**Windscreen wiper linkage, replacement part, supplied without motor**

**Who and why**
- For garages that replace a worn linkage. The fitter moves the car's own motor, its screws and nut, and the wiper arms to the new unit.
- 50,000 a year. Middle price: cost matters, but a failed wiper matters more.

**What it must do**
- Turn the motor's steady rotation into the swing of two wiper shafts, both sweeping the same way, each through 65 to 90 degrees.
- Drive 10 N m at each shaft on drying glass, at 45 and 65 wipes a minute, for 1.5 million wipes.
- Still wipe after the motor has stalled at 30 N m on frozen blades, including one blade frozen at park.
- Need no greasing, and not knock at reversal.
- Weigh 1.8 kg at most.

**What it must fit (seen from the front)**
- Pivots 470 mm apart. The left pivot and its mount lie 12.5 mm further forward.
- Arms: M8 on a 1:3 cone with an 8.6 mm small end, 77 mm in front of each end's mounting face.
- End mounts: M6 bolts, 76.5 mm outside the left pivot and 26 mm outside the right.
- Third mount: a rubber grommet, about 43 mm left of the motor's axis, 75 mm below it and 20 mm in front of the right mount's face.
- Motor axis: 182 mm left of the right pivot and 44.5 mm below the line of the pivots.
- Motor: 22 mm boss; 1:3 cone with M8 nut, its 8.6 mm small end 41 mm in front of the saddle's centre; three M6 screws; and a half-round saddle for a 20 mm round member, centred 18.5 mm below the shaft and parallel to the line of the pivots.

**Environment**
- Under the cowl: rain, road salt, -40 to 85 °C.

**Maker**
- A sheet-metal and tube works. Its dies take sheet parts up to 350 mm long; welding labour is short, so keep seams few.

---

## What the loads come to

The steady load is 10 N m at each shaft. The worst load comes from the motor. With a crank of 36 mm, a stall puts 30 / 0.036 = 833 N into a link. At a 58 mm lever that is 48 N m.

One blade frozen at park is harsher, because the crank starts from its dead centre and gains leverage. I estimate up to 1650 N in that link and 74 N m at its shaft. Both depend on how springy the arm is and must be tested.

## One crank, two links

| Layout | Result |
|---|---|
| Motor drives one lever, a second link joins the levers | The second link is about 470 mm long, over the 350 mm tool limit, and the first carries both wipers |
| Each lever has its own link from one crank | Links of 288 and 175 mm, each with one wiper's load. Chosen |

Swing is close to 2 x arcsin(crank / lever). A 36 mm crank and 58 mm levers give 77 degrees on the left and 78 on the right. A smaller pair, 28 and 45 mm, swings as far but raises the stall force to 30 / 0.028 = 1071 N. A 70 mm lever on the 36 mm crank swings only 62 degrees, below the target.

Both levers hang below the line of the pivots, so the blades sweep together. Link and lever meet at 51 to 129 degrees on the left and 57 to 142 on the right. At 10 N m the worst link forces are therefore about 172 / sin 51° = 222 N and 172 / sin 142° = 280 N.

## Two balls on one pin

The crank carries one ball above the other. The car sets the left pivot 12.5 mm forward, so the long link takes the upper ball and both links run flat. The 12.5 mm is made up of the lower socket's 3.5 mm top and the 9 mm from a joint's face to its ball. All four joints can thus use one boot.

The lower ball is 14 mm and the upper 12 mm. The lower socket is open with a 12.3 mm hole, so it passes over the upper ball.

## A frame that fits the motor's saddle

| Frame | Result |
|---|---|
| One pressing | About 610 mm long, beyond the tool limit |
| Solid 20 mm bar | Adds about 0.78 kg over 440 mm and breaks the mass limit |
| Tube 20 x 1.5 mm with a pressed bracket at each end | Chosen |

Four bends take the tube below the motor and lift its ends by 38.5 mm on the left and 26 mm on the right. Each link then pulls 30 mm in front of the tube's end axis. With a level tube this would be 68.5 and 56 mm, and the open necks of the brackets would carry that moment.

With one blade frozen at park, the link's height bends the tube by 1650 N x 68.5 mm = 113 N m. In the frame's plane, the blade's 74 N m and about 18 mm of link offset add 104 N m. Together they make 154 N m. The tube's skin yields at 133 N m in S355 and the section yields through at 183 N m, or about 163 N m at the drain hole. In S235 it would yield through at 121 N m, so the tube is S355.

A dent 2.5 mm deep takes the motor's boss and places the motor along the tube. A pressed plate in front clamps the tube against the saddle with the motor's three screws. Its arm ends in a hook for the third grommet.

## Joining tube and brackets without a seam

Welding the tube would add two seams. Instead each bracket runs on as a U-shaped spigot, 13 mm wide and 34 mm deep in the tube. A press holds both pivots at their spacing and crimps both ends in one stroke. A groove and a rib lock the pull; a flat and closed flanks lock the twist. The only seams left are one round each bearing sleeve.

## Pivots that stay quiet

Each sleeve is 68 mm long, with two oil-filled bronze bushes 50.8 mm apart between centres. The link pulls 25.1 mm in front of the front bush's centre. At 280 N that bush carries 280 x 75.9 / 50.8 = 418 N, or 2.9 MPa. A 40 mm sleeve would raise it to 588 N.

A wave washer takes up the 0.3 mm of end play, and a picked shim sets its gap. O-rings close the sleeve, which is packed with grease.

## Pieces, materials and processes

| Piece | Material | Process and what it asks |
|---|---|---|
| Frame tube | S355 | CNC bent, drilled, galvanised; one 60 mm bend radius, round ends |
| Two brackets | S355, 2.5 mm | Blanked, drawn, trimmed, pierced, drilled for the sleeve; one thickness, no undercut |
| Sleeves | S235 tube, 20 x 2.5 | Sawn, welded, then reamed, as welding moves the bore |
| Shafts | 23MnB4 | Cold headed, rolled, hardened, ground; steps fall away from the flange |
| Levers, crank | S355, 5 and 6 mm | Progressive die; lever reamed, crank's cone milled |
| Ball studs, double ball | C10C | Headed, turned, riveted; a collar to rivet against |
| Links | DX51D, 2 mm | Blanked, formed, trimmed, pierced; sloped channel ends |
| Sockets | Acetal | Moulded through the links' eyes; a lip that strips off the core |
| Collars, boots | EPDM, CR | Compression moulded; thin, even walls |
| Motor plate | DC01, 2 mm | Blanked, drawn, trimmed, pierced; no undercut |

The steel pieces are zinc coated or galvanised against road salt.

**Bought:** bushes 12 x 15 x 12, O-rings 12 x 1.8, nylon washers, wave washers, shims and E-clips.

## From sleeve to snapped joint

1. Weld a sleeve into each bracket, ream and coat; crimp the tube on both.
2. Press in the bushes and pack the sleeves with grease.
3. Press and stake each lever on its shaft, and rivet in its ball stud.
4. Add the front washer and O-ring, and push the shaft in from the front.
5. Fit the rear O-ring, washers, shim and clip; stretch the collar on.
6. Rivet the double ball into the crank. Mould the sockets on the links, grease them and add boots. Snap the short link on the crank, then the long one, and both on the levers.
7. Pack the motor plate loose.

## Verdict against the brief

| Target | Verdict |
|---|---|
| 65 to 90 degrees, same way | Met: 77 and 78 |
| 10 N m for 1.5 million wipes | To be tested. The tube's middle sees about 55 MPa; the edge of its drain hole (estimated 156 MPa against a limit of 180) and the sleeve welds (90 against 110) have least in hand |
| Still wipes after a stall | To be tested. With one blade frozen at park the tube's skin yields a little, and the right crimp may bed in by 0.7 degrees of wiper angle. The drain hole leaves only 163 against an estimated 154 N m, so the lasting set must be worked out, and the wall thickened if it grows |
| No greasing, no knock | To be tested |
| 1.8 kg | Met: 1.56 kg with the motor plate |
| Pivots, mounts and motor | Met as drawn: pivots 470 mm apart and stepped 12.5 mm, mounts 76.5 and 26 mm outside them, motor axis 182 mm from the right pivot and 44.5 mm below, hook 43 mm left of that axis and 75 mm below. The brief doesn't place the three screws, so the plate's holes must be checked on the motor |
| Arm seat | Missed with the heading die as drawn. The plain cone is 8.6 mm, and knurl and zinc bring it to about 8.95 mm and lift the arm 1 mm. The die must be cut smaller at try-out |
| -40 to 85 °C, salt | To be tested. Plain NBR O-rings stiffen near -30 °C, so a low-temperature grade must be ordered |
| Sheet parts to 350 mm | Met: the long link is the longest, at 311 mm |
| Few seams | Met: two |
| Middle price | Not costed; due before release, at 50,000 a year |

Room is tight. The crank's rivet head passes 4 mm over the motor plate, and the short link 3 mm over the motor's nut. The crank is also near yield with a blade frozen at park, at about 330 MPa against 355 between pin and eye. Beside the eye, the 15 mm left of its 24 mm width would see over 500 MPa unless the nut takes a share: that share must be worked out or the eye widened, and then tested.

design.py (build123d, millimetres) builds the pieces and their assembly, and ends with product, the parts list, where each made piece names the folder of its shop programs.

FILE: design.py
"""Windscreen wiper linkage on a tube frame, as delivered: no motor, and the motor plate loose beside it."""
from math import acos, atan2, cos, degrees, dist, radians, sin, tan

from build123d import *


# Layout in the frame's plane: x through both pivots, z along the shafts from the axis of the tube's middle
SPAN = 470
LEVER_R, LONG_L, SHORT_L = 58, 288, 175
CRANK_R = 36
MOTOR_X, MOTOR_OFF = 53, 18.5  # the motor's axis: along the tube, and beside the tube's axis
BOSS_D = 22  # the car's motor: its shaft's boss lies in the tube's dent, and its saddle, which has the screws' threads, holds the tube there
PIN_AT = (83.5, 60)
LEAN = 45
LEVER_Z = 42  # underside of the right lever; the crank then clears the fitted motor plate by 4
TIER = 12.5  # the long link and the left pivot lie so much higher

# Frame tube
TUBE_D, TUBE_BEND_R, BOW = 20, 60, 63
RISE = 26  # between its bends the tube climbs so far to the right bracket, and a tier more to the left one, so that the links pull close over the necks
TUBE_WALL = 1.5
LEFT_KNEE, LEFT_SLOPES = -58, (16, 22)
RIGHT_KNEE, RIGHT_SLOPES = 120, (18, 37)
SAG_R, SAG_DEPTH = 80, 0.9  # the wall sinks in beside the motor's dent, which is pressed with the crimps and not on the bender
DRAIN_HOLE, DRAIN_TURN = 4, 225  # under the middle

# Crimps: each end of the tube is pressed on a bracket's spigot, a U that is open to the rear
SPIGOT_W, SPIGOT_R, SPIGOT_L, SPIGOT_LEAD = 13, 5, 34, 3
SPIGOT_TOP = SPIGOT_R + ((TUBE_D / 2 - TUBE_WALL - SPIGOT_R) ** 2 - (SPIGOT_W / 2 - SPIGOT_R) ** 2) ** 0.5  # once crimped, both shoulders bear on the bore
SPIGOT_FOOT = -4.9  # it slides into the tube with 0.4 of play, which the crimp takes up
FLANK_LIFT = SPIGOT_FOOT + ((TUBE_D / 2 - TUBE_WALL) ** 2 - (SPIGOT_W / 2) ** 2) ** 0.5  # the tube's rear half is pressed so far forward, on to the corners of both legs
CRIMP_AT, CRIMP_TURN, CRIMP_R, CRIMP_DEPTH = (8, 17), 55, 3, 2  # the front groove, from the tube's mouth; it sinks into a pocket of the spigot
FLAT_L, FLAT_RAMP = 25, 9  # the rear wall is pressed flat on the spigot's legs
LOCK_AT, LOCK_R, LOCK_DEPTH = 19, 2, 1.2  # and into a notch in each leg

# End brackets: the pivot at the origin, the spigot along -x on the tube's axis, the dish turned from +x
BRACKET_T, RIM_H, RIM_R = 2.5, 9, 4
FLOOR_Z = -10  # the dish's underside is level with the rear of the round tube beyond the crimp
PAD_R = 13  # one thickness of metal stays round the sleeve
BRIM_X = -12  # the neck's brim ends here, and its legs taper from there to the tube's mouth
LONG_END = dict(pivot=(-SPAN / 2, 0), rise=RISE + TIER, leg=180 - LEFT_SLOPES[1], mouth=40.5, crimp_side=-1, turn=21.5, reach=79.5, r=18.5, taper=40, rim_end=(3, 12.5), step=None,
                neck=[(-39.5, -SPIGOT_W / 2, 10), (-24, -12, 20), (3, -6.5, 6.5), (3, 6.5, 6.5), (-24, 10.5, 20), (-39.5, SPIGOT_W / 2, 10)])
SHORT_END = dict(pivot=(SPAN / 2, 0), rise=RISE, leg=RIGHT_SLOPES[1], mouth=23, crimp_side=1, turn=-31, reach=26, r=17, taper=22, rim_end=(12.5, 13.5),
                 step=(23, 2, 3),  # where the lower rim steps, how far out and how far down
                 neck=[(1, -SPIGOT_W / 2, 6.5), (1, 15, 9), (-16.5, 15, 7), (-21.5, SPIGOT_W / 2, 3)])  # a rounded lump
MOUNT_D = 7.5  # for an M6 bolt
SLOT_AT, SLOT_L, SLOT_W = 76.5, 13, 9
DRAIN_AT, DRAIN_D = (59, 12), 5.5
RIB_X, RIB_R, RIB_H = (16, 47), 1, 1.3

# Pivot bearing
SLEEVE_D, SLEEVE_HOLE, SLEEVE_BORE, SLEEVE_L, SLEEVE_CHAMFER = 20, 20.3, 15, 68, 0.5
BUSH_L, BUSH_PRESS, BUSH_CHAMFER = 12, 0.04, 0.3  # plain sintered bushes to DIN 1850-3, sold sized and filled with oil; a mandrel keeps the bore as they are pressed in
ORING_CORD, GLAND_DEPTH = 1.8, 2.6  # each bush is pressed so deep, and an O-ring lies between it and the thrust washer
WASHER_D, WASHER_BORE, WASHER_T = 24, 13, 2.5
WAVE_D, WAVE_T, WAVES, WAVE_FREE, WAVE_GAP = 19, 0.25, 3, 1, 0.55  # a light preload spring: about 35 N as fitted, and 0.3 from flat
SHIM_D, SHIM_T = 19, 1.5  # the shim is picked from 1.0 to 2.0 thick to set the wave washer's gap
CLIP_D, GROOVE_D, CLIP_T = 20, 10, 1.2

# Pivot shaft: z = 0 under the lever
JOURNAL_D, JOURNAL_PLAY, SHAFT_TAIL = 12, 0.07, 3  # the journal is plated after grinding, which takes 0.024 of this play
KNURL_D, KNURL_PITCH, KNURL_Z = 13.9, 1.6, (0.6, 1.2)  # the lever's seat: a straight knurl to DIN 82, over its crests, and its lead-in
KNURL_BLANK = KNURL_D - KNURL_PITCH / 2  # the teeth are rolled up from this diameter, at which they are drawn plain
HUB_D, HUB_L = 18, 12  # the shoulder on the lever; it lifts the right arm's seat 9 over the links
FLANGE_D, FLANGE_T, STEM_D, STEM_L, STEM_TAPER = 24, 2, 16, 19, 3
CONE_TIP, CONE_L, THREAD_D, THREAD_PITCH, THREAD_L = 8.6, 10, 8, 1.25, 10.5  # the standard wiper arm seat, M8 and a cone of 1:3; its 37 fine teeth are drawn plain
COLLAR_D, COLLAR_L, COLLAR_STRETCH = 18, 15, 0.8

# Levers and crank
LEVER_W, LEVER_T, LEVER_HOLE, LEVER_HOLE_AT = 22, 5, 5, 44.5
LEVER_BORE = 13  # the knurl's 26 teeth cut 0.45 deep into this hole
STAKE_R, STAKE_W, STAKE_DEPTH = 7.8, 1.2, 0.6  # a ring punch drives the lever's metal under the ends of the shaft's teeth
CRANK_W, CRANK_T, EYE_D, EYE_CONE_L = 24, 6, 8.7, 4  # the eye takes the motor's standard end, a 1:3 cone and M8; thread and nut stand 9 high, 3 under the short link

# Ball studs, sockets and boots: z = 0 at the ball's centre for a socket, and on the face below for a stud or boot
BALL_D, LOWER_BALL_D, BALL_TOP, BALL_H = 12, 14, 2.5, 9
NECK_D, LOWER_NECK_D, NECK_R, RIVET_HEAD_T, PIN_SEAT_T = 8.5, 11, 1.2, 2, 4
SINGLE = dict(seat=(14, 1.5), rivet=9.2, head=13, grip=LEVER_T, balls=[(BALL_H, BALL_D, NECK_D)])  # balls: height, diameter, neck below it
DOUBLE = dict(seat=(22, PIN_SEAT_T), rivet=12, head=17, grip=CRANK_T,
              balls=[(PIN_SEAT_T + BALL_H, LOWER_BALL_D, LOWER_NECK_D), (PIN_SEAT_T + BALL_H + TIER, BALL_D, NECK_D)])
CAP_D, CENTRE_CAP_D, CAP_TOP, CAP_ROOF, CAP_EDGE, CAP_RING, CAP_STEP = 21, 23, 4.9, 3.3, 1.2, 2, 0.5  # the room under the roof holds the grease
DIMPLE_D, DIMPLE_DEPTH = 2.5, 0.2
SOCKET_D, SOCKET_PLAY, SOCKET_LIP, SKIRT_L, SOCKET_FLANGE_T, OPEN_TOP = 17, 0.15, 0.3, 4.5, 1.2, 3.5
BOOT_NECK, BOOT_D, BOOT_WALL, BOOT_SQUEEZE = 16, 21, 1.5, 0.7

# Links: the lever's ball at the origin, the centre joint on +x
LINK_W, LINK_WAIST = 24, 16
LINK_T, LINK_DROP = 2, 5  # along the waist the flanges fold down so far, into a deep U whose centroid lies near the line of the balls
LINK_Z = -LINK_T / 2  # the eyes are level with the balls' centres
LINK_END, LINK_CORNER = 11.5, 8
LINK_FLATS, LINK_TAPER, LINK_FOLD_R = {LONG_L: (58, 66), SHORT_L: (54, 61)}, 9, 8
LINK_KINK = (120, 5.5)
CHANNEL_W, CHANNEL_H, CHANNEL_DRAFT, CHANNEL_R, CHANNEL_ENDS, CHANNEL_RAMP = 14.5, 4, 5, 2, (24, 26), 5
LINK_HOLE, LINK_HOLE_AT = 5, 16
KEY_D, KEY_R, KEY_ANGLES = 2, 9.1, range(45, 360, 90)  # notches in each eye, on which the socket shrinks tight

# Motor plate: the motor's opening at the origin
PLATE_AT, PLATE_TURN = (14.5, -70), -2.5
PLATE_T, PLATE_R, PLATE_HALF, PLATE_RIM, PLATE_OPENING = 2, 4, 31, 9, 31
PLATE_WALL = [(46, -PLATE_HALF, 14), (46, PLATE_HALF, 14), (-35, PLATE_HALF, 10), (-49, 19.5, 6), (-112, 43, 9), (-112, 15, 9), (-91, 15, 10), (-69, -3, 30), (-46, -PLATE_HALF, 12)]
ARM_FOOT, ARM_KNEE, ARM_RISE, ARM_BEND_R = -48, -82, 14, 12
TAB_X, TAB_H = (8, 16, 34), 22
FORK_AT, FORK_R, FORK_ARC, FORK_Z, FORK_BEND_R = (-74, 39.5), 21, (12, 172), 28, 5.5  # the fork is a round hook; its slot takes the third mounting grommet
FORK_SLOT = [(-72, 36.5, 3), (-81.5, 40, 4), (-77.5, 49, 4), (-60.5, 38.5, 5)]
FORK_NECK = [(-90.5, 38, 1.5), (-94, 36.5, 2), (-89.5, 10)]  # a notch between the hook and the arm's end
LOBE_AT, LOBE_NOTCH = (-69, 30), (-72.5, 23)  # the lower jaw ends in a lobe, with a notch (x, z) under it
SCREW_HOLES, SCREW_HOLE_D = [(28.5, 0), (-32.5, 18.5), (-32.5, -18.5)], 6.6  # M6 screws into the motor
DOWEL_HOLES, DOWEL_HOLE_D = [(-38, 9.5), (-38, -9.5)], 5
TUBE_SEAT_H, NOTCH_PITCH, NOTCH_D = 1, 11, 3
BEAD_R, BEAD_H, BEAD_RING, BEAD_ARC = 3.5, 1.2, 21, (24, 110)
ARM_BEAD = [(-29, 0), (-47, 0), (-50, 1), (-78, 18.5)]

LEFT, RIGHT, MOTOR_AT = LONG_END["pivot"], SHORT_END["pivot"], (MOTOR_X, MOTOR_OFF - BOW)
GROOVE_Z = -2 * WASHER_T - SLEEVE_L - WAVE_GAP - SHIM_T
BOOT_H = BALL_H + LINK_Z - SOCKET_FLANGE_T + BOOT_SQUEEZE


def polar(start, length, angle):
    return start[0] + length * cos(radians(angle)), start[1] + length * sin(radians(angle))


def heading(a, b):
    return degrees(atan2(b[1] - a[1], b[0] - a[0]))


def outline(corners, arch=None):
    """A face from corners (x, y) or (x, y, radius). With arch, an arc through that point closes it."""
    with BuildSketch(mode=Mode.PRIVATE) as sketch:
        with BuildLine():
            Polyline(*[c[:2] for c in corners], close=not arch)
            if arch:
                ThreePointArc(corners[-1][:2], arch, corners[0][:2])
        make_face()
        for corner in corners:
            if len(corner) == 3:
                fillet(sketch.vertices().sort_by_distance((*corner[:2], 0))[0], corner[2])
    face = sketch.face()
    return face if face.normal_at().Z > 0 else -face


def revolved(corners):
    """A round solid from its half section (r, z) or (r, z, radius)."""
    with BuildPart(mode=Mode.PRIVATE) as body:
        revolve(Plane.XZ * outline(corners), Axis.Z)
    return body.part


def bead(a, b, r):
    """The round-ended rod that presses a straight bead from a to b."""
    with BuildPart(mode=Mode.PRIVATE) as rod:
        with BuildSketch(Plane.XZ):
            SlotCenterToCenter(dist(a, b), 2 * r, rotation=90)
            split(bisect_by=Plane.YZ)
        revolve(axis=Axis.Z)
    return Plane((Vector(a) + Vector(b)) / 2, x_dir=Vector(b[1] - a[1], a[0] - b[0], 0), z_dir=Vector(b) - Vector(a)) * rod.part


def end_place(end):
    """Where a bracket lies in the frame."""
    return Pos(*end["pivot"], end["rise"]) * Rot(Z=end["leg"])


def tube_corners():
    """Corners of the tube's centre line from left to right."""
    def side(knee, slopes, way, end):
        inner, outer = (tan(radians(s)) for s in slopes)
        run = (outer * (SPAN / 2 - way * knee) - BOW) / (outer - inner)
        return [(knee, -BOW, 0), (knee + way * run, run * inner - BOW, end["rise"]), (*polar(end["pivot"], -end["mouth"], end["leg"]), end["rise"])]
    return side(LEFT_KNEE, LEFT_SLOPES, -1, LONG_END)[::-1] + side(RIGHT_KNEE, RIGHT_SLOPES, 1, SHORT_END)


def tube_rod(d):
    """A rod along the tube's centre line."""
    corners = tube_corners()
    with BuildPart() as rod:
        with BuildLine() as path:
            FilletPolyline(*corners, radius=TUBE_BEND_R)
        with BuildSketch(Plane(corners[0], z_dir=Vector(corners[1]) - Vector(corners[0]))):
            Circle(d / 2)
        sweep(path=path.wire())
    return rod.part


def tube_blank():
    """The tube as it goes into the crimping press: bent, and round from end to end."""
    with BuildPart() as tube:
        add(tube_rod(TUBE_D))
        add(tube_rod(TUBE_D - 2 * TUBE_WALL), mode=Mode.SUBTRACT)
        with Locations(Pos(0, -BOW) * Rot(X=DRAIN_TURN - 90)):
            Cylinder(DRAIN_HOLE / 2, TUBE_D, align=(Align.CENTER, Align.CENTER, Align.MIN), mode=Mode.SUBTRACT)
    return tube.part


def front_punch(end, grow):
    """The punch that sinks a crimp's groove, grown by the metal under it."""
    beside, above = polar((0, 0), TUBE_D / 2 + CRIMP_R - CRIMP_DEPTH, CRIMP_TURN)
    return bead(*[(-end["mouth"] - s, end["crimp_side"] * beside, above) for s in CRIMP_AT], CRIMP_R + grow)


def lock_at(end):
    """The centre (x, z) of the rib that drives the rear wall into the spigot's notches."""
    return -end["mouth"] - LOCK_AT, SPIGOT_FOOT - TUBE_WALL + LOCK_DEPTH - LOCK_R


def rear_punch(end, grow):
    """Side view of the punch that presses a crimp's flat and its lock, grown by the metal over it."""
    mouth, face = -end["mouth"], SPIGOT_FOOT - TUBE_WALL
    with BuildSketch(Plane.XZ, mode=Mode.PRIVATE) as view:
        add(outline([(mouth + 1, -TUBE_D), (mouth + 1, face), (mouth - FLAT_L, face, 5), (mouth - FLAT_L - FLAT_RAMP, -TUBE_D / 2 - 2), (mouth - FLAT_L - FLAT_RAMP, -TUBE_D)]))
        if grow:
            offset(amount=grow, kind=Kind.INTERSECTION)
        with Locations(lock_at(end)):
            Circle(LOCK_R + grow)
    return view.sketch


def rear_flanks(end, grow):
    """The half-round die that closes the tube's rear flanks on the spigot's legs, grown by the metal in it."""
    with BuildPart(mode=Mode.PRIVATE) as die:
        with BuildSketch(Plane.YZ.offset(1 - end["mouth"])):
            with Locations((0, FLANK_LIFT)):
                Rectangle(2 * TUBE_D, TUBE_D, align=(Align.CENTER, Align.MAX))
                Circle(TUBE_D / 2 - grow, mode=Mode.SUBTRACT)
        extrude(amount=-FLAT_L - 1)
    return die.part


def crimp_die(grow):
    """The outside (grow = 0) or inside (grow = TUBE_WALL) of both crimps, and of the dent round the motor's axis."""
    with BuildPart() as die:
        with BuildSketch():
            with Locations(MOTOR_AT):
                Circle(BOSS_D / 2 + grow)
            with Locations((MOTOR_X, TUBE_D / 2 - BOW - SAG_DEPTH + SAG_R)):
                Circle(SAG_R + grow)
        extrude(amount=TUBE_D, both=True)
        for end in (LONG_END, SHORT_END):
            add(end_place(end) * front_punch(end, grow))
            extrude(end_place(end) * rear_punch(end, grow), TUBE_D, both=True)
            add(end_place(end) * rear_flanks(end, grow))
    return die.part


def make_frame_tube():
    """Drawn crimped on both spigots. The press holds the sleeves true while it crimps, and the same stroke sinks the motor's dent."""
    with BuildPart() as tube:
        add(tube_rod(TUBE_D - TUBE_WALL))
        add(crimp_die(TUBE_WALL), mode=Mode.INTERSECT)
        add(tube_blank())
        add(crimp_die(0), mode=Mode.SUBTRACT)
    return tube.part


def dish_plan(end):
    """The outside of a dish's rim, which spreads away beside the sleeve."""
    reach, r, (x, y) = end["reach"], end["r"], end["rim_end"]
    upper = [(-80, 55), (x - 25, 55, 10), (x, y, 2), (end["taper"], r, 20), (reach, r)]
    lower = [(u, -v, *radius) for u, v, *radius in upper]
    if end["step"]:
        lower[3:] = [(end["step"][0], -r - end["step"][1], 7), (*polar((reach, 0), r, -85), 2)]
    return Rot(Z=end["turn"]) * outline(upper[::-1] + lower, (reach + r, 0))


def neck_plan(end, grow):
    """The outside of the neck and its spigot, grown all round."""
    far = -end["mouth"] - SPIGOT_L - 2 * SPIGOT_R
    with BuildSketch() as plan:
        add(outline([(far, -SPIGOT_W / 2, SPIGOT_R + 0.3), *end["neck"], (far, SPIGOT_W / 2, SPIGOT_R + 0.3)]))
        if grow:
            offset(amount=grow)
    return plan.sketch


def bracket_form(end, grow):
    """The punch that draws a bracket (grow = 0), or the hollow of its die (grow = BRACKET_T)."""
    floor = FLOOR_Z + BRACKET_T - grow
    with BuildPart() as neck:  # a rounded hump that rises from the floor at the sleeve, and runs on as the spigot
        extrude(Pos(Z=floor) * neck_plan(end, -grow), SPIGOT_TOP - grow - floor, dir=(0, 0, 1))
        fillet(neck.edges().group_by(Axis.Z)[-1], SPIGOT_R - grow)
        with Locations((0, 0, floor)):
            Box(200, 60, 5, align=(Align.CENTER, Align.CENTER, Align.MAX))
        fillet(neck.faces().filter_by(Plane.XY).sort_by(Axis.Z)[1].inner_wires()[0].edges(), BRACKET_T + grow)
        add(front_punch(end, TUBE_WALL + grow), mode=Mode.SUBTRACT)  # pocket for the crimp
    with BuildPart() as form:
        with BuildSketch(Plane.XY.offset(floor)):
            add(dish_plan(end))
            if grow < BRACKET_T:
                offset(amount=grow - BRACKET_T)
        extrude(amount=3 * RIM_H + grow)
        fillet(form.edges().group_by(Axis.Z)[0], RIM_R + grow)
        add(neck.part, mode=Mode.SUBTRACT)
        if end is LONG_END:  # stiffening rib
            add(bead(*[(*polar((0, 0), x, end["turn"]), FLOOR_Z + RIB_H - RIB_R) for x in RIB_X], RIB_R + BRACKET_T - grow), mode=Mode.SUBTRACT)
    return form.part


def on_dish(end, x, y):
    """A point along and beside a dish's centre line."""
    return polar(polar((0, 0), x, end["turn"]), y, end["turn"] + 90)


def make_bracket(end):
    tip, wide, last = -end["mouth"] - SPIGOT_L, end["r"] + 3, end["reach"] + end["r"] + 2
    edge = [(0, PAD_R), [size + 1 for size in end["rim_end"]], (end["taper"] - 3, wide), (last, wide)]
    side = [(last, FLOOR_Z - 1), (last, TUBE_D), (tip, TUBE_D), (tip, SPIGOT_FOOT + SPIGOT_LEAD), (tip + SPIGOT_LEAD, SPIGOT_FOOT),
            (2 - end["mouth"], SPIGOT_FOOT, 8), (BRIM_X, FLOOR_Z + BRACKET_T - 0.5), (BRIM_X, FLOOR_Z - 1)]
    with BuildPart() as keep:  # what the trimming dies leave
        with BuildSketch(Plane.XY.offset(FLOOR_Z - 1)):
            add(outline([on_dish(end, x, way * y) for way in (-1, 1) for x, y in edge[::-way]]))
            Circle(PAD_R)
        extrude(amount=RIM_H + 1)
        if end["step"]:  # the rim is lower from its step to the sleeve
            along, out, down = end["step"]
            x, low = on_dish(end, along, -end["r"] - out)[0], FLOOR_Z + RIM_H - down
            extrude(Plane.XZ * outline([(tip, low), (x, low, 2), (x + 2 * down, low + 2 * down), (tip, low + 2 * down)]), 80, both=True, mode=Mode.SUBTRACT)
        extrude(Pos(Z=FLOOR_Z - 1) * neck_plan(end, 0.2), 3 * RIM_H, dir=(0, 0, 1))
        with BuildSketch(Plane.XZ):
            add(outline(side))
            with Locations(lock_at(end)):
                Circle(LOCK_R + TUBE_WALL, mode=Mode.SUBTRACT)
        extrude(amount=80, both=True, mode=Mode.INTERSECT)
    with BuildPart() as bracket:
        add(bracket_form(end, BRACKET_T))
        add(bracket_form(end, 0), mode=Mode.SUBTRACT)
        add(keep.part, mode=Mode.INTERSECT)
        with BuildSketch(Plane.XY.rotated((0, 0, end["turn"]))):
            Circle(SLEEVE_HOLE / 2)
            if end is LONG_END:
                with Locations((SLOT_AT, 0)):
                    SlotOverall(SLOT_L, SLOT_W)
                with Locations(DRAIN_AT):
                    Circle(DRAIN_D / 2)
            else:
                with Locations((end["reach"], 0)):
                    Circle(MOUNT_D / 2)
        extrude(amount=TUBE_D, both=True, mode=Mode.SUBTRACT)
    return bracket.part


def make_long_bracket():
    return make_bracket(LONG_END)


def make_short_bracket():
    return make_bracket(SHORT_END)


def make_sleeve():
    with BuildPart() as sleeve:
        Cylinder(SLEEVE_D / 2, SLEEVE_L, align=(Align.CENTER, Align.CENTER, Align.MAX))
        Hole(SLEEVE_BORE / 2)
        chamfer(sleeve.edges().filter_by(GeomType.CIRCLE).group_by(SortBy.RADIUS)[0], SLEEVE_CHAMFER)
    return sleeve.part


def shaft_profile(journal=JOURNAL_D - JOURNAL_PLAY, thread=THREAD_D):
    """Half section from the rear end to the tip; the header makes it with a thicker journal and a thinner thread blank."""
    end, flange = GROOVE_Z - CLIP_T - SHAFT_TAIL, LEVER_T + HUB_L
    stem = flange + FLANGE_T
    cone = stem + STEM_L + STEM_TAPER
    root = cone + CONE_L
    tip, point = root + THREAD_L, THREAD_D / 2 - THREAD_PITCH
    shank = [(0, end), (JOURNAL_D / 2 - 0.6, end), (journal / 2, end + 1 + journal - JOURNAL_D), (journal / 2, KNURL_Z[0]), (KNURL_BLANK / 2, KNURL_Z[1]), (KNURL_BLANK / 2, LEVER_T)]
    hub = [(HUB_D / 2, LEVER_T), (HUB_D / 2, flange), (FLANGE_D / 2, flange), (FLANGE_D / 2, stem - 0.4), (FLANGE_D / 2 - 0.4, stem), (STEM_D / 2, stem)]
    seat = [(STEM_D / 2, stem + STEM_L), ((CONE_TIP + CONE_L / 3) / 2, cone), (CONE_TIP / 2, root)]
    screw = [(THREAD_D / 2, root), (THREAD_D / 2, root + 1), (thread / 2, root + THREAD_PITCH), (thread / 2, tip - thread / 2 + point), (point, tip), (0, tip)]
    return shank + hub + seat + screw


def make_pivot_shaft():
    with BuildPart() as shaft:
        add(revolved(shaft_profile()))
        with BuildSketch(Plane.XY.offset(GROOVE_Z - CLIP_T)):  # groove for the E-clip
            Circle(JOURNAL_D)
            Circle(GROOVE_D / 2, mode=Mode.SUBTRACT)
        extrude(amount=CLIP_T + 0.05, mode=Mode.SUBTRACT)
    return shaft.part


def make_collar():
    bore, outer = (STEM_D - COLLAR_STRETCH) / 2, COLLAR_D / 2
    with BuildPart() as collar:
        add(revolved([(bore, 0), (outer + 0.2, 0), (outer, COLLAR_L, 0.6), (bore, COLLAR_L)]))
    return collar.part

def lever_blank():
    with BuildPart() as lever:
        with BuildSketch():
            SlotCenterPoint((LEVER_R / 2, 0), (LEVER_R, 0), LEVER_W)
            Circle(LEVER_BORE / 2, mode=Mode.SUBTRACT)
            with Locations((LEVER_HOLE_AT, 0)):
                Circle(LEVER_HOLE / 2, mode=Mode.SUBTRACT)
            with Locations((LEVER_R, 0)):
                Circle(SINGLE["rivet"] / 2, mode=Mode.SUBTRACT)
        extrude(amount=LEVER_T)
    return lever.part


def make_lever():
    """Drawn staked on its shaft."""
    with BuildPart() as lever:
        add(lever_blank())
        add(revolved([(JOURNAL_D / 2, 0), (KNURL_BLANK / 2, 0), (KNURL_BLANK / 2, KNURL_Z[1]), (JOURNAL_D / 2, KNURL_Z[0])]))
        add(revolved([(STAKE_R - STAKE_W / 2, 0), (STAKE_R + STAKE_W / 2, 0), (STAKE_R, STAKE_DEPTH)]), mode=Mode.SUBTRACT)
    return lever.part


def make_crank():
    """The eye at the origin."""
    with BuildPart() as crank:
        with BuildSketch():
            SlotCenterPoint((CRANK_R / 2, 0), (CRANK_R, 0), CRANK_W)
            Circle(EYE_D / 2, mode=Mode.SUBTRACT)
            with Locations((CRANK_R, 0)):
                Circle(DOUBLE["rivet"] / 2, mode=Mode.SUBTRACT)
        extrude(amount=CRANK_T)
        Cone((EYE_D + EYE_CONE_L / 3) / 2, EYE_D / 2, EYE_CONE_L, align=(Align.CENTER, Align.CENTER, Align.MIN), mode=Mode.SUBTRACT)
    return crank.part


def stud_section(stud):
    """Half section above the face of the lever or crank."""
    (seat_d, seat_t), balls = stud["seat"], stud["balls"]
    with BuildSketch() as section:
        Rectangle(seat_d / 2, seat_t, align=Align.MIN)
        for z, d, neck in balls:
            Rectangle(neck / 2, z, align=Align.MIN)
            with Locations((0, z)):
                Circle(d / 2)
        Rectangle(seat_d, balls[-1][0] + BALL_TOP, align=Align.MIN, mode=Mode.INTERSECT)
        fillet([v for v in section.vertices() if any(abs(v.X - b[2] / 2) < 0.01 for b in balls)], NECK_R)
    return section.sketch


def make_stud(stud):
    """z = 0 on the face of the lever or crank; the tail is drawn riveted."""
    grip, shank, head = stud["grip"], stud["rivet"] / 2, stud["head"] / 2
    foot = -grip - RIVET_HEAD_T
    with BuildPart() as body:
        revolve(Plane.XZ * stud_section(stud), Axis.Z)
        add(revolved([(0, 0), (0, foot), (head, foot, 1), (head, -grip), (shank, -grip), (shank, 0)]))
    return body.part


def make_ball_stud():
    return make_stud(SINGLE)


def make_double_ball():
    return make_stud(DOUBLE)


def socket_room(ball, roof):
    """The ball's seat, its lip and the lead-in under the lip."""
    r = (ball + SOCKET_PLAY) / 2
    lip = r - SOCKET_LIP
    lip_z = -(r * r - lip * lip) ** 0.5
    with BuildPart() as room:
        with BuildSketch(Plane.XZ):
            with BuildLine():
                top = ((r * r - roof * roof) ** 0.5, roof)
                Polyline(top, (0, roof), (0, -SKIRT_L), (lip + 0.6, -SKIRT_L), (lip, lip_z))
                ThreePointArc((lip, lip_z), (r, 0), top)
            make_face()
        revolve(axis=Axis.Z)
    return room.part


def socket_body(cap, top, edge):
    """Skirt, a flange on each side of the link's eye, and the keys between them."""
    eye, under, over = SOCKET_D / 2, LINK_Z - SOCKET_FLANGE_T, LINK_Z + LINK_T
    with BuildPart(mode=Mode.PRIVATE) as body:
        add(revolved([(0, -SKIRT_L), (eye - 0.2, -SKIRT_L), (eye, under), (CAP_D / 2, under), (CAP_D / 2, LINK_Z), (eye, LINK_Z), (eye, over), (cap / 2, over), (cap / 2, top, edge), (0, top)]))
        with Locations(*[(*polar((0, 0), KEY_R, angle), LINK_Z + LINK_T / 2) for angle in KEY_ANGLES]):
            Cylinder(KEY_D / 2, LINK_T)
    return body.part


def make_socket(cap=CAP_D):
    with BuildPart() as socket:
        add(socket_body(cap, CAP_TOP - CAP_STEP, CAP_EDGE))
        with Locations((0, 0, CAP_TOP)):
            Cone(cap / 2 - CAP_RING, cap / 2 - CAP_RING - CAP_STEP, CAP_STEP, align=(Align.CENTER, Align.CENTER, Align.MAX))
            Cone(DIMPLE_D / 2 - DIMPLE_DEPTH, DIMPLE_D / 2, DIMPLE_DEPTH, align=(Align.CENTER, Align.CENTER, Align.MAX), mode=Mode.SUBTRACT)
        add(socket_room(BALL_D, CAP_ROOF), mode=Mode.SUBTRACT)
    return socket.part


def make_centre_socket():
    return make_socket(CENTRE_CAP_D)


def make_open_socket():
    with BuildPart() as socket:
        add(socket_body(CAP_D, OPEN_TOP, 0.4))
        add(socket_room(LOWER_BALL_D, OPEN_TOP), mode=Mode.SUBTRACT)
    return socket.part


def boot_form(wall):
    """A bell whose neck is stretched over a socket's skirt, and whose lip rubs on the face below."""
    neck, lip = BOOT_NECK / 2 + wall, BOOT_D / 2 - BOOT_WALL + wall
    return revolved([(0, 0), (lip, 0), (lip, 2.5, 3), (neck, 5, 3), (neck, BOOT_H), (0, BOOT_H)])


def make_boot():
    with BuildPart() as boot:
        add(boot_form(BOOT_WALL))
        add(boot_form(0), mode=Mode.SUBTRACT)
    return boot.part


def link_point(length, s, y):
    """The point s along a link and y beside its centre line; the long link has a kink."""
    kink_x, kink_y = LINK_KINK if length == LONG_L else (length / 2, 0)
    if s == kink_x:
        return s, kink_y + y
    end = (0, 0) if s < kink_x else (length, 0)
    angle = heading(end, (kink_x, kink_y)) - (180 if s > kink_x else 0)
    return polar(polar(end, s - end[0], angle), y, angle + 90)


def link_band(length, rows):
    """Corners of a band along a link; rows: (s, half width) or (s, half width, radius)."""
    return [(*link_point(length, s, way * y), *r) for way in (-1, 1) for s, y, *r in rows[::-way]]


def side_view(corners, grow):
    """An outline (x, z) or (x, z, radius), grown all round."""
    with BuildSketch(Plane.XZ, mode=Mode.PRIVATE) as view:
        add(outline(corners))
        if grow:
            offset(amount=grow, kind=Kind.INTERSECTION)
    return view.sketch


def link_form(length, grow):
    """The punch that forms a link's channel (grow = 0), or all that lies under its die (grow = LINK_T)."""
    (first, last), start, end, low = LINK_FLATS[length], CHANNEL_ENDS[0], length - CHANNEL_ENDS[1], -2 * LINK_DROP
    half = CHANNEL_W / 2 + LINK_DROP * tan(radians(CHANNEL_DRAFT)) - LINK_T + grow
    kink = [(LINK_KINK[0], half, 100)] if length == LONG_L else []
    run = low * CHANNEL_RAMP / CHANNEL_H
    crest = [(start + run, low), (end - run, low), (end - CHANNEL_RAMP, CHANNEL_H, 2 * CHANNEL_R), (start + CHANNEL_RAMP, CHANNEL_H, 2 * CHANNEL_R)]
    folds = [(first, 0), (first + LINK_TAPER, -LINK_DROP), (length - last - LINK_TAPER, -LINK_DROP), (length - last, 0)]
    floor = [(-30, 2 * low), (-30, 0), *[(*p, LINK_FOLD_R) for p in folds], (length + 30, 0), (length + 30, 2 * low)]
    with BuildPart() as form:
        extrude(Pos(Z=low) * outline(link_band(length, [(0, half), *kink, (length, half)])), 2 * CHANNEL_H - low, taper=CHANNEL_DRAFT)
        extrude(side_view(crest, grow), 30, both=True, mode=Mode.INTERSECT)
        fillet([e for e in form.edges() if abs((e % 0.5).X) > 0.5 and e.center().Z > low + 1], CHANNEL_R + grow)
        extrude(side_view(floor, grow), 30, both=True)
        fillet(form.edges(Select.NEW), CHANNEL_R + LINK_T - grow)
    return form.part


def link_plan(length):
    first, last = LINK_FLATS[length]
    wide, waist = LINK_W / 2, LINK_WAIST / 2
    kink = [(LINK_KINK[0], waist, 100)] if length == LONG_L else []
    rows = [(-LINK_CORNER, wide), (first, wide, 5), (first + LINK_TAPER, waist, 5), *kink, (length - last - LINK_TAPER, waist, 5), (length - last, wide, 5), (length + LINK_CORNER, wide)]
    with BuildSketch() as plan:
        add(outline(link_band(length, rows)))
        for corner, tip in ((-LINK_CORNER, -LINK_END), (length + LINK_CORNER, length + LINK_END)):
            with BuildLine():
                arc = ThreePointArc(link_point(length, corner, wide), link_point(length, tip, 0), link_point(length, corner, -wide))
                Line(arc @ 0, arc @ 1)
            make_face()
        fillet([v for v in plan.vertices() if not 0 < v.X < length], 1)
    return plan.sketch


def link_holes(length):
    eyes = [(0, 0), (length, 0)]
    keys = [(polar(eye, KEY_R, angle), KEY_D) for eye in eyes for angle in KEY_ANGLES]
    return keys + [(eye, SOCKET_D) for eye in eyes] + [(link_point(length, s, 0), LINK_HOLE) for s in (LINK_HOLE_AT, length - LINK_HOLE_AT)]


def make_link(length):
    with BuildPart() as link:
        add(link_form(length, LINK_T))
        add(link_form(length, 0), mode=Mode.SUBTRACT)
        extrude(link_plan(length), CHANNEL_H + LINK_DROP, dir=(0, 0, 1), both=True, mode=Mode.INTERSECT)
        with BuildSketch():
            for at, d in link_holes(length):
                with Locations(at):
                    Circle(d / 2)
        extrude(amount=LINK_T, mode=Mode.SUBTRACT)
    return link.part


def make_long_link():
    return make_link(LONG_L)


def make_short_link():
    return make_link(SHORT_L)


def plate_form(grow):
    """The punch that draws the motor plate (grow = 0), or the hollow of its die (grow = PLATE_T)."""
    lift, slope = PLATE_T - grow, ARM_RISE / (ARM_FOOT - ARM_KNEE)
    shift = lift * tan(atan2(slope, 1) / 2)
    floor = [(60, lift), (60, 50), (-120, 50), (-120, ARM_RISE + lift), (ARM_KNEE + shift, ARM_RISE + lift, ARM_BEND_R + lift), (ARM_FOOT + shift, lift, ARM_BEND_R - lift)]
    with BuildPart() as form:
        with BuildSketch():
            add(outline(PLATE_WALL))
            if lift:
                offset(amount=-lift)
        extrude(amount=FORK_Z - grow)
        extrude(Plane.XZ * outline(floor), 60, both=True, mode=Mode.INTERSECT)
        floor_edges = [e for f in form.faces() if f.normal_at().Z < -0.5 for e in f.edges()]
        fillet([e for e in floor_edges if floor_edges.count(e) == 1], PLATE_R + grow)
        with Locations((-30, 15, FORK_Z - grow)):  # the draw flange, of which the fork remains
            Box(190, 130, 10 + grow, align=(Align.CENTER, Align.CENTER, Align.MIN))
        fillet(form.faces().filter_by(Plane.XY).sort_by(Axis.Z)[-2].inner_wires()[0].edges(), FORK_BEND_R + lift)
        with Locations((-MOTOR_OFF, 0, TUBE_SEAT_H - TUBE_D / 2)):  # seat for the 20 mm tube
            Cylinder(TUBE_D / 2 + lift, 3 * PLATE_HALF, rotation=(90, 0, 0), mode=Mode.SUBTRACT)
        r, sunk = BEAD_R + lift, BEAD_H - BEAD_R
        on_ramp = [(x, y, (ARM_FOOT - x) * slope + sunk * (1 + slope ** 2) ** 0.5) for x, y in ARM_BEAD[2:]]
        add([bead(*[(*p, sunk) for p in ARM_BEAD[:2]], r), bead(*on_ramp, r)], mode=Mode.SUBTRACT)
        for start in (BEAD_ARC[0], -BEAD_ARC[1]):  # two beads round the opening
            add(Pos(Z=sunk) * Rot(Z=start) * ring_bead(r), mode=Mode.SUBTRACT)
    return form.part


def ring_bead(r):
    sweep_angle = BEAD_ARC[1] - BEAD_ARC[0]
    with BuildPart(mode=Mode.PRIVATE) as rod:
        revolve(Plane.XZ * Pos(BEAD_RING, 0) * Face(Wire.make_circle(r)), Axis.Z, sweep_angle)
        for angle, turn in ((0, 180), (sweep_angle, 0)):
            add(Rot(Z=angle) * Pos(BEAD_RING, 0) * Rot(Z=turn) * Solid.make_sphere(r, angle1=-90, angle2=90, angle3=180))
    return rod.part


def make_motor_plate():
    far, top = FORK_AT[0] - FORK_R - 5, FORK_Z + 1
    rim = [(50, -1), (50, PLATE_RIM), (TAB_X[2], PLATE_RIM, 6), (TAB_X[1], TAB_H, 2), (TAB_X[0], TAB_H, 1), (TAB_X[0], PLATE_RIM, 4), (ARM_FOOT + 2, PLATE_RIM, 6),
           (LOBE_AT[0] + 2, ARM_RISE, 10), (*LOBE_NOTCH, 1), (LOBE_AT[0] - 0.2, FORK_Z - PLATE_T - 0.3, 1.2), (LOBE_AT[0] - 0.2, top), (far, top), (far, -1)]
    arm_rim = [(-70, PLATE_RIM + 2), (-PLATE_HALF + 3, PLATE_RIM + 2), (8, ARM_RISE + 7, 6), (22, ARM_RISE + 7), (22, 40), (-70, 40)]
    tip, root = [(*polar(FORK_AT, FORK_R, angle), 6) for angle in FORK_ARC]
    edge = [root, *FORK_NECK, (FORK_NECK[-1][0], -40), (50, -40), (50, 35), (ARM_FOOT, 35), LOBE_AT, *FORK_SLOT, tip]
    with BuildPart() as keep:  # what the trimming dies leave
        with BuildSketch(Plane.XZ):
            add(outline(rim))
            with Locations((-MOTOR_OFF, PLATE_RIM)), GridLocations(NOTCH_PITCH, 0, 2, 1):
                Circle(NOTCH_D / 2, mode=Mode.SUBTRACT)
        extrude(amount=70, both=True)
        with Locations((*FORK_SLOT[0][:2], 0)):
            Box(3 * FORK_R, 2 * FORK_R, top, align=(Align.CENTER, Align.MIN, Align.MIN))
        extrude(Pos(Z=-1) * outline(edge, polar(FORK_AT, FORK_R, 90)), top + 1, dir=(0, 0, 1), mode=Mode.INTERSECT)
        extrude(Plane.YZ.offset(ARM_FOOT) * outline(arm_rim), -60, mode=Mode.SUBTRACT)
    with BuildPart() as plate:
        add(plate_form(PLATE_T))
        add(plate_form(0), mode=Mode.SUBTRACT)
        add(keep.part, mode=Mode.INTERSECT)
        for places, d in (([(0, 0)], PLATE_OPENING), (SCREW_HOLES, SCREW_HOLE_D), (DOWEL_HOLES, DOWEL_HOLE_D)):
            with Locations(*places):
                Hole(d / 2)
    return plate.part


def make_washer(d=WASHER_D, t=WASHER_T):
    with BuildPart() as washer:
        Cylinder(d / 2, t, align=(Align.CENTER, Align.CENTER, Align.MIN))
        Hole(WASHER_BORE / 2)
    return washer.part


def make_wave_washer():
    """Drawn at its fitted height."""
    rise = (WAVE_GAP - WAVE_T) / 2
    rims = [Edge.make_spline([Vector(*polar((0, 0), d / 2, a), rise * (1 + cos(radians(WAVES * a)))) for a in range(0, 360, 15)], periodic=True) for d in (WASHER_BORE, WAVE_D)]
    with BuildPart() as washer:
        add(Solid.extrude(Face.make_surface_from_curves(*rims), (0, 0, WAVE_T)))
    return washer.part


def make_bush():
    with BuildPart() as bush:
        Cylinder((SLEEVE_BORE + BUSH_PRESS) / 2, BUSH_L, align=(Align.CENTER, Align.CENTER, Align.MAX))
        Hole(JOURNAL_D / 2)
        chamfer(bush.edges().filter_by(GeomType.CIRCLE), BUSH_CHAMFER)
    return bush.part


def make_clip():
    with BuildPart() as clip:
        with BuildSketch():
            Circle(CLIP_D / 2)
            Circle(GROOVE_D / 2, mode=Mode.SUBTRACT)
            Rectangle(CLIP_D, 0.85 * GROOVE_D, align=(Align.MIN, Align.CENTER), mode=Mode.SUBTRACT)
        extrude(amount=CLIP_T)
    return clip.part


def make_oring():
    with BuildPart() as ring:
        Torus((JOURNAL_D + ORING_CORD) / 2, ORING_CORD / 2)
    return ring.part


def lever_angle(pivot, link, side):
    """A lever's direction when its link reaches the centre joint."""
    d = dist(pivot, PIN_AT)
    return heading(pivot, PIN_AT) + side * degrees(acos((LEVER_R ** 2 + d ** 2 - link ** 2) / (2 * LEVER_R * d)))


if __name__ == "__main__":
    frame = Pos(0, BOW * cos(radians(LEAN)), TUBE_D / 2 + BOW * sin(radians(LEAN))) * Rot(LEAN, 0, 0)
    levers = [frame * Pos(*LEFT, LEVER_Z + TIER) * Rot(Z=lever_angle(LEFT, LONG_L, -1)), frame * Pos(*RIGHT, LEVER_Z) * Rot(Z=lever_angle(RIGHT, SHORT_L, 1))]
    left_ball, right_ball = polar(LEFT, LEVER_R, lever_angle(LEFT, LONG_L, -1)), polar(RIGHT, LEVER_R, lever_angle(RIGHT, SHORT_L, 1))
    ball_z = LEVER_Z + LEVER_T + BALL_H
    long_link = frame * Pos(*left_ball, ball_z + TIER) * Rot(Z=heading(left_ball, PIN_AT))
    short_link = frame * Pos(*right_ball, ball_z) * Rot(Z=heading(right_ball, PIN_AT))
    eye_at = polar(PIN_AT, CRANK_R, heading(PIN_AT, right_ball))
    crank = frame * Pos(*eye_at, LEVER_Z + LEVER_T - PIN_SEAT_T - CRANK_T) * Rot(Z=heading(eye_at, PIN_AT))
    studs, crank_pin = [p * Pos(LEVER_R, 0, LEVER_T) for p in levers], crank * Pos(CRANK_R, 0, CRANK_T)
    sockets = [long_link, short_link, long_link * Pos(LONG_L, 0), short_link * Pos(SHORT_L, 0)]
    mouths = [p * end for p in levers for end in (Pos(Z=-WASHER_T), Pos(Z=-WASHER_T - SLEEVE_L) * Rot(180, 0, 0))]
    sleeve, bush, oring, clip = make_sleeve(), make_bush(), make_oring(), make_clip()
    washer, wave, shim = make_washer(), make_wave_washer(), make_washer(SHIM_D, SHIM_T)
    shaft, collar, lever, stud, socket, boot = make_pivot_shaft(), make_collar(), make_lever(), make_ball_stud(), make_socket(), make_boot()
    assembly = Compound(children=[
        frame * make_frame_tube(),  # Frame tube-1
        frame * end_place(LONG_END) * make_long_bracket(),  # Long bracket-1
        frame * end_place(SHORT_END) * make_short_bracket(),  # Short bracket-1
        *[p * sleeve for p in mouths[::2]],  # Sleeve
        *[p * Pos(Z=-GLAND_DEPTH) * bush for p in mouths],  # Bush
        *[p * Pos(Z=-(GLAND_DEPTH + SLEEVE_CHAMFER) / 2) * oring for p in mouths],  # O-ring
        *[p * washer for p in mouths],  # Washer
        *[p * Pos(Z=GROOVE_Z + SHIM_T) * wave for p in levers],  # Wave washer
        *[p * Pos(Z=GROOVE_Z) * shim for p in levers],  # Shim
        *[p * Pos(Z=GROOVE_Z - CLIP_T) * clip for p in levers],  # E-clip
        *[p * shaft for p in levers],  # Pivot shaft
        *[p * Pos(Z=LEVER_T + HUB_L + FLANGE_T) * collar for p in levers],  # Collar
        *[p * lever for p in levers],  # Lever
        *[p * stud for p in studs],  # Ball stud
        crank * make_crank(),  # Crank-1
        crank_pin * make_double_ball(),  # Double ball-1
        long_link * Pos(Z=LINK_Z) * make_long_link(),  # Long link-1
        short_link * Pos(Z=LINK_Z) * make_short_link(),  # Short link-1
        *[p * socket for p in sockets[:2]],  # Socket
        sockets[2] * make_centre_socket(),  # Centre socket-1
        sockets[3] * make_open_socket(),  # Open socket-1
        *[p * Pos(Z=-BALL_H - BOOT_SQUEEZE) * boot for p in sockets],  # Boot
        Pos(*PLATE_AT) * Rot(Z=PLATE_TURN) * make_motor_plate(),  # Motor plate-1
    ])

    at = lambda place: list(place.position)
    toward = lambda x, y, z, place=frame: list((place * Pos(x, y, z)).position - place.position)
    front, rear = toward(0, 0, 1), toward(0, 0, -1)
    to_motor, carry = toward(*polar((0, 0), 1, heading(eye_at, MOTOR_AT)), 0), dist(eye_at, MOTOR_AT)
    made = lambda folder, material, finish, **more: {"folder": folder, "material": material, "finish": finish, **more}
    put = lambda way, travel, *copies: {"put": list(copies), "from": way, "travel": travel}
    sides, ends = ((1, "left"), (2, "right")), ((1, "Long bracket-1", LONG_END), (2, "Short bracket-1", SHORT_END))
    product = {
        "name": "Car windscreen wiper linkage", "yearly": 50000, "part_of": "car",
        # In the car the motor plate's fork is a third mount
        "stands": False, "mounted": ["Long bracket-1", "Short bracket-1"],

        "pieces": {
            "Frame tube": made("frame_tube", "structural steel S355", "galvanised steel", set=True),
            "Long bracket": made("long_bracket", "structural steel S355", "grey zinc flake"),
            "Short bracket": made("short_bracket", "structural steel S355", "grey zinc flake"),
            "Sleeve": made("sleeve", "mild steel S235", "grey zinc flake"),
            "Pivot shaft": made("pivot_shaft", "bolt steel 23MnB4", "zinc steel"),
            "Collar": made("collar", "rubber EPDM", "black rubber"),
            "Lever": made("lever", "structural steel S355", "zinc steel", set=True),
            "Ball stud": made("ball_stud", "cold-heading steel C10C", "zinc steel", set=True),
            "Crank": made("crank", "structural steel S355", "zinc steel"),
            "Double ball": made("double_ball", "cold-heading steel C10C", "zinc steel", set=True),
            "Long link": made("long_link", "galvanised steel DX51D", "galvanised steel"),
            "Short link": made("short_link", "galvanised steel DX51D", "galvanised steel"),
            "Socket": made("socket", "acetal (POM)", "#cfcdc8 plastic"),
            "Centre socket": made("centre_socket", "acetal (POM)", "#cfcdc8 plastic"),
            "Open socket": made("open_socket", "acetal (POM)", "#cfcdc8 plastic"),
            "Boot": made("boot", "rubber CR", "black rubber"),
            "Motor plate": made("motor_plate", "steel DC01", "grey zinc flake"),
            "Bush": {"bought": f"sintered bronze bush DIN 1850-3 J {JOURNAL_D} x {SLEEVE_BORE} x {BUSH_L}, oil filled", "material": "sintered bronze", "finish": "bronze"},
            "O-ring": {"bought": f"ORING {JOURNAL_D}x{ORING_CORD}", "material": "rubber NBR"},
            "Washer": {"bought": "NYLON M12"},
            "Shim": {"bought": f"shim ring DIN 988 {WASHER_BORE} x {SHIM_D} x {SHIM_T}", "material": "spring steel", "finish": "zinc flake"},
            "Wave washer": {"bought": f"wave spring washer {WASHER_BORE} x {WAVE_D} x {WAVE_T}, {WAVES} waves, free height {WAVE_FREE}", "material": "stainless spring steel 301", "finish": "stainless steel"},
            "E-clip": {"bought": "DIN6799 10", "finish": "zinc flake"}},
        "bodies": {
            "frame": ["Frame tube-1"],
            **{f"{side} pivot": [f"{name}-{n}" for name in ("Pivot shaft", "Lever", "Ball stud", "Collar", "E-clip")] for n, side in sides},
            "crank": ["Crank-1", "Double ball-1"],
            "long link": ["Long link-1", "Socket-1", "Centre socket-1", "Boot-1", "Boot-3"],
            "short link": ["Short link-1", "Socket-2", "Open socket-1", "Boot-2", "Boot-4"],
            "motor plate": ["Motor plate-1"]},
        "joins": [
            *[join for n, bracket, _ in ends for join in ([bracket, f"Sleeve-{n}", "weld"], ["Frame tube-1", bracket, "crimp"])],  # one MIG fillet round each sleeve
            *[[f"Bush-{n}", f"Sleeve-{(n + 1) // 2}", "press"] for n in range(1, 5)],
            *[[f"{a}-{n}", f"{b}-{n}", how] for n, _ in sides for a, b, how in (("Pivot shaft", "Lever", "press"), ("Lever", "Pivot shaft", "stake"), ("Ball stud", "Lever", "stake"), ("Collar", "Pivot shaft", "press"))],
            ["Double ball-1", "Crank-1", "stake"],
            *[join for n, (name, link) in enumerate(zip(("Socket-1", "Socket-2", "Centre socket-1", "Open socket-1"), 2 * ("Long link-1", "Short link-1")), 1)
              for join in ([name, link, "overmould"], [f"Boot-{n}", name, "press"])]],
        "joints": [
            {"name": "motor", "type": "turn-slide", "on": "frame", "moves": "crank", "at": at(crank), "axis": to_motor, "about": front,
             "range": {"slide": [0, carry]}, "after": {"motor.slide": carry}, "holds_by": "hand"},
            # The pivots have no stops: each stroke ends where crank and link line up
            *[{"name": f"{side} wiper", "type": "hinge", "on": "frame", "moves": f"{side} pivot", "at": at(levers[n - 1]), "axis": front} for n, side in sides],
            # All four sockets snap over their balls
            {"name": "upper ball", "type": "ball", "on": "crank", "moves": "long link", "at": at(sockets[2]), "axis": front, "range": [-8, 8]},
            {"name": "lower ball", "type": "ball", "on": "crank", "moves": "short link", "at": at(sockets[3]), "axis": front, "range": [-8, 8]},
            {"name": "plate", "type": "slide", "on": "frame", "moves": "motor plate", "at": [*PLATE_AT, 0], "axis": [0, -1, 0], "range": [0, 40], "loose": True}],
        "loops": [{"between": ["long link", "left pivot"], "type": "ball", "at": at(long_link), "axis": front},
                  {"between": ["short link", "right pivot"], "type": "ball", "at": at(short_link), "axis": front}],
        "order": [
            # Each holder is welded, reamed and coated by itself; then the tube is crimped on both at once
            *[{"group": f"holder {n}", "steps": [{"put": [bracket]}, put(front, 70, f"Sleeve-{n}")]} for n, bracket, _ in ends],
            {"put": ["Frame tube-1"]},
            *[put(toward(1, 0, 0, frame * end_place(end)), SPIGOT_L + 10, f"@holder {n}") for n, _, end in ends],
            put(front, 30, "Bush-1", "Bush-3"), put(rear, 30, "Bush-2", "Bush-4"),  # the sleeve between them is packed with grease
            # The O-rings are greased, and pass the clip's groove on a fitting thimble
            *[step for n, side in sides for step in (
                {"group": f"{side} shaft", "steps": [{"put": [f"Pivot shaft-{n}"]}, put(rear, 90, f"Lever-{n}"), put(front, 20, f"Ball stud-{n}"),
                                                     put(rear, 90, f"Washer-{2 * n - 1}"), put(rear, 90, f"O-ring-{2 * n - 1}")]},
                put(front, 100, f"@{side} shaft"))],
            put(rear, 20, "O-ring-2", "O-ring-4"), put(rear, 20, "Washer-2", "Washer-4"), put(rear, 20, "Wave washer-1", "Wave washer-2"), put(rear, 20, "Shim-1", "Shim-2"),
            *[put(toward(-1, 0, 0, levers[n - 1]), 20, f"E-clip-{n}") for n, _ in sides],
            put(front, 60, "Collar-1", "Collar-2"),
            # Each socket and boot is filled with water-resistant synthetic grease before it is snapped on
            {"group": "links", "steps": [
                {"put": ["Crank-1"]}, put(front, 20, "Double ball-1"),
                {"group": "short", "steps": [{"put": ["Short link-1"]}, put(front, 20, "Socket-2", "Open socket-1"), put(rear, 20, "Boot-2", "Boot-4")]},
                put(front, 40, "@short"),
                {"group": "long", "steps": [{"put": ["Long link-1"]}, put(front, 20, "Socket-1", "Centre socket-1"), put(rear, 20, "Boot-1", "Boot-3")]},
                put(front, 30, "@long")]},
            put(front, 60, "@links"),
            put([0, -1, 0], 80, "Motor plate-1")],
        "show": [{"move": {"plate": 40, "motor.slide": carry, "motor.turn": 0}, "seconds": 1.2},
                 {"move": {"plate": 40, "motor.slide": carry, "motor.turn": 1080}, "seconds": 4.5, "steady": True}],
        "spec": {"use": "vehicle, outdoor", "celsius": [-40, 85], "rpm": 65, "mates": [["Pivot shaft-1", "M8"], ["Pivot shaft-2", "M8"]],
                 # 10 N m at each wiper on drying glass; "rated" is the stall torque of the car's motor
                 "work": [{"drive": "motor.turn", "by": "motor", "out": f"{side} wiper", "travel": 77, "newtons": 10000, "rated": 30000} for _, side in sides],
                 "loads": [*[{"joint": f"{side} wiper", "newton_metres": torque} for _, side in sides for torque in (10, 48)],  # 48: the motor stalls on a blocked blade
                           *[{"on": f"Pivot shaft-{n}", "newtons": 150, "way": rear} for n, _ in sides]]},  # a hand that leans on a wiper arm's hub
    }
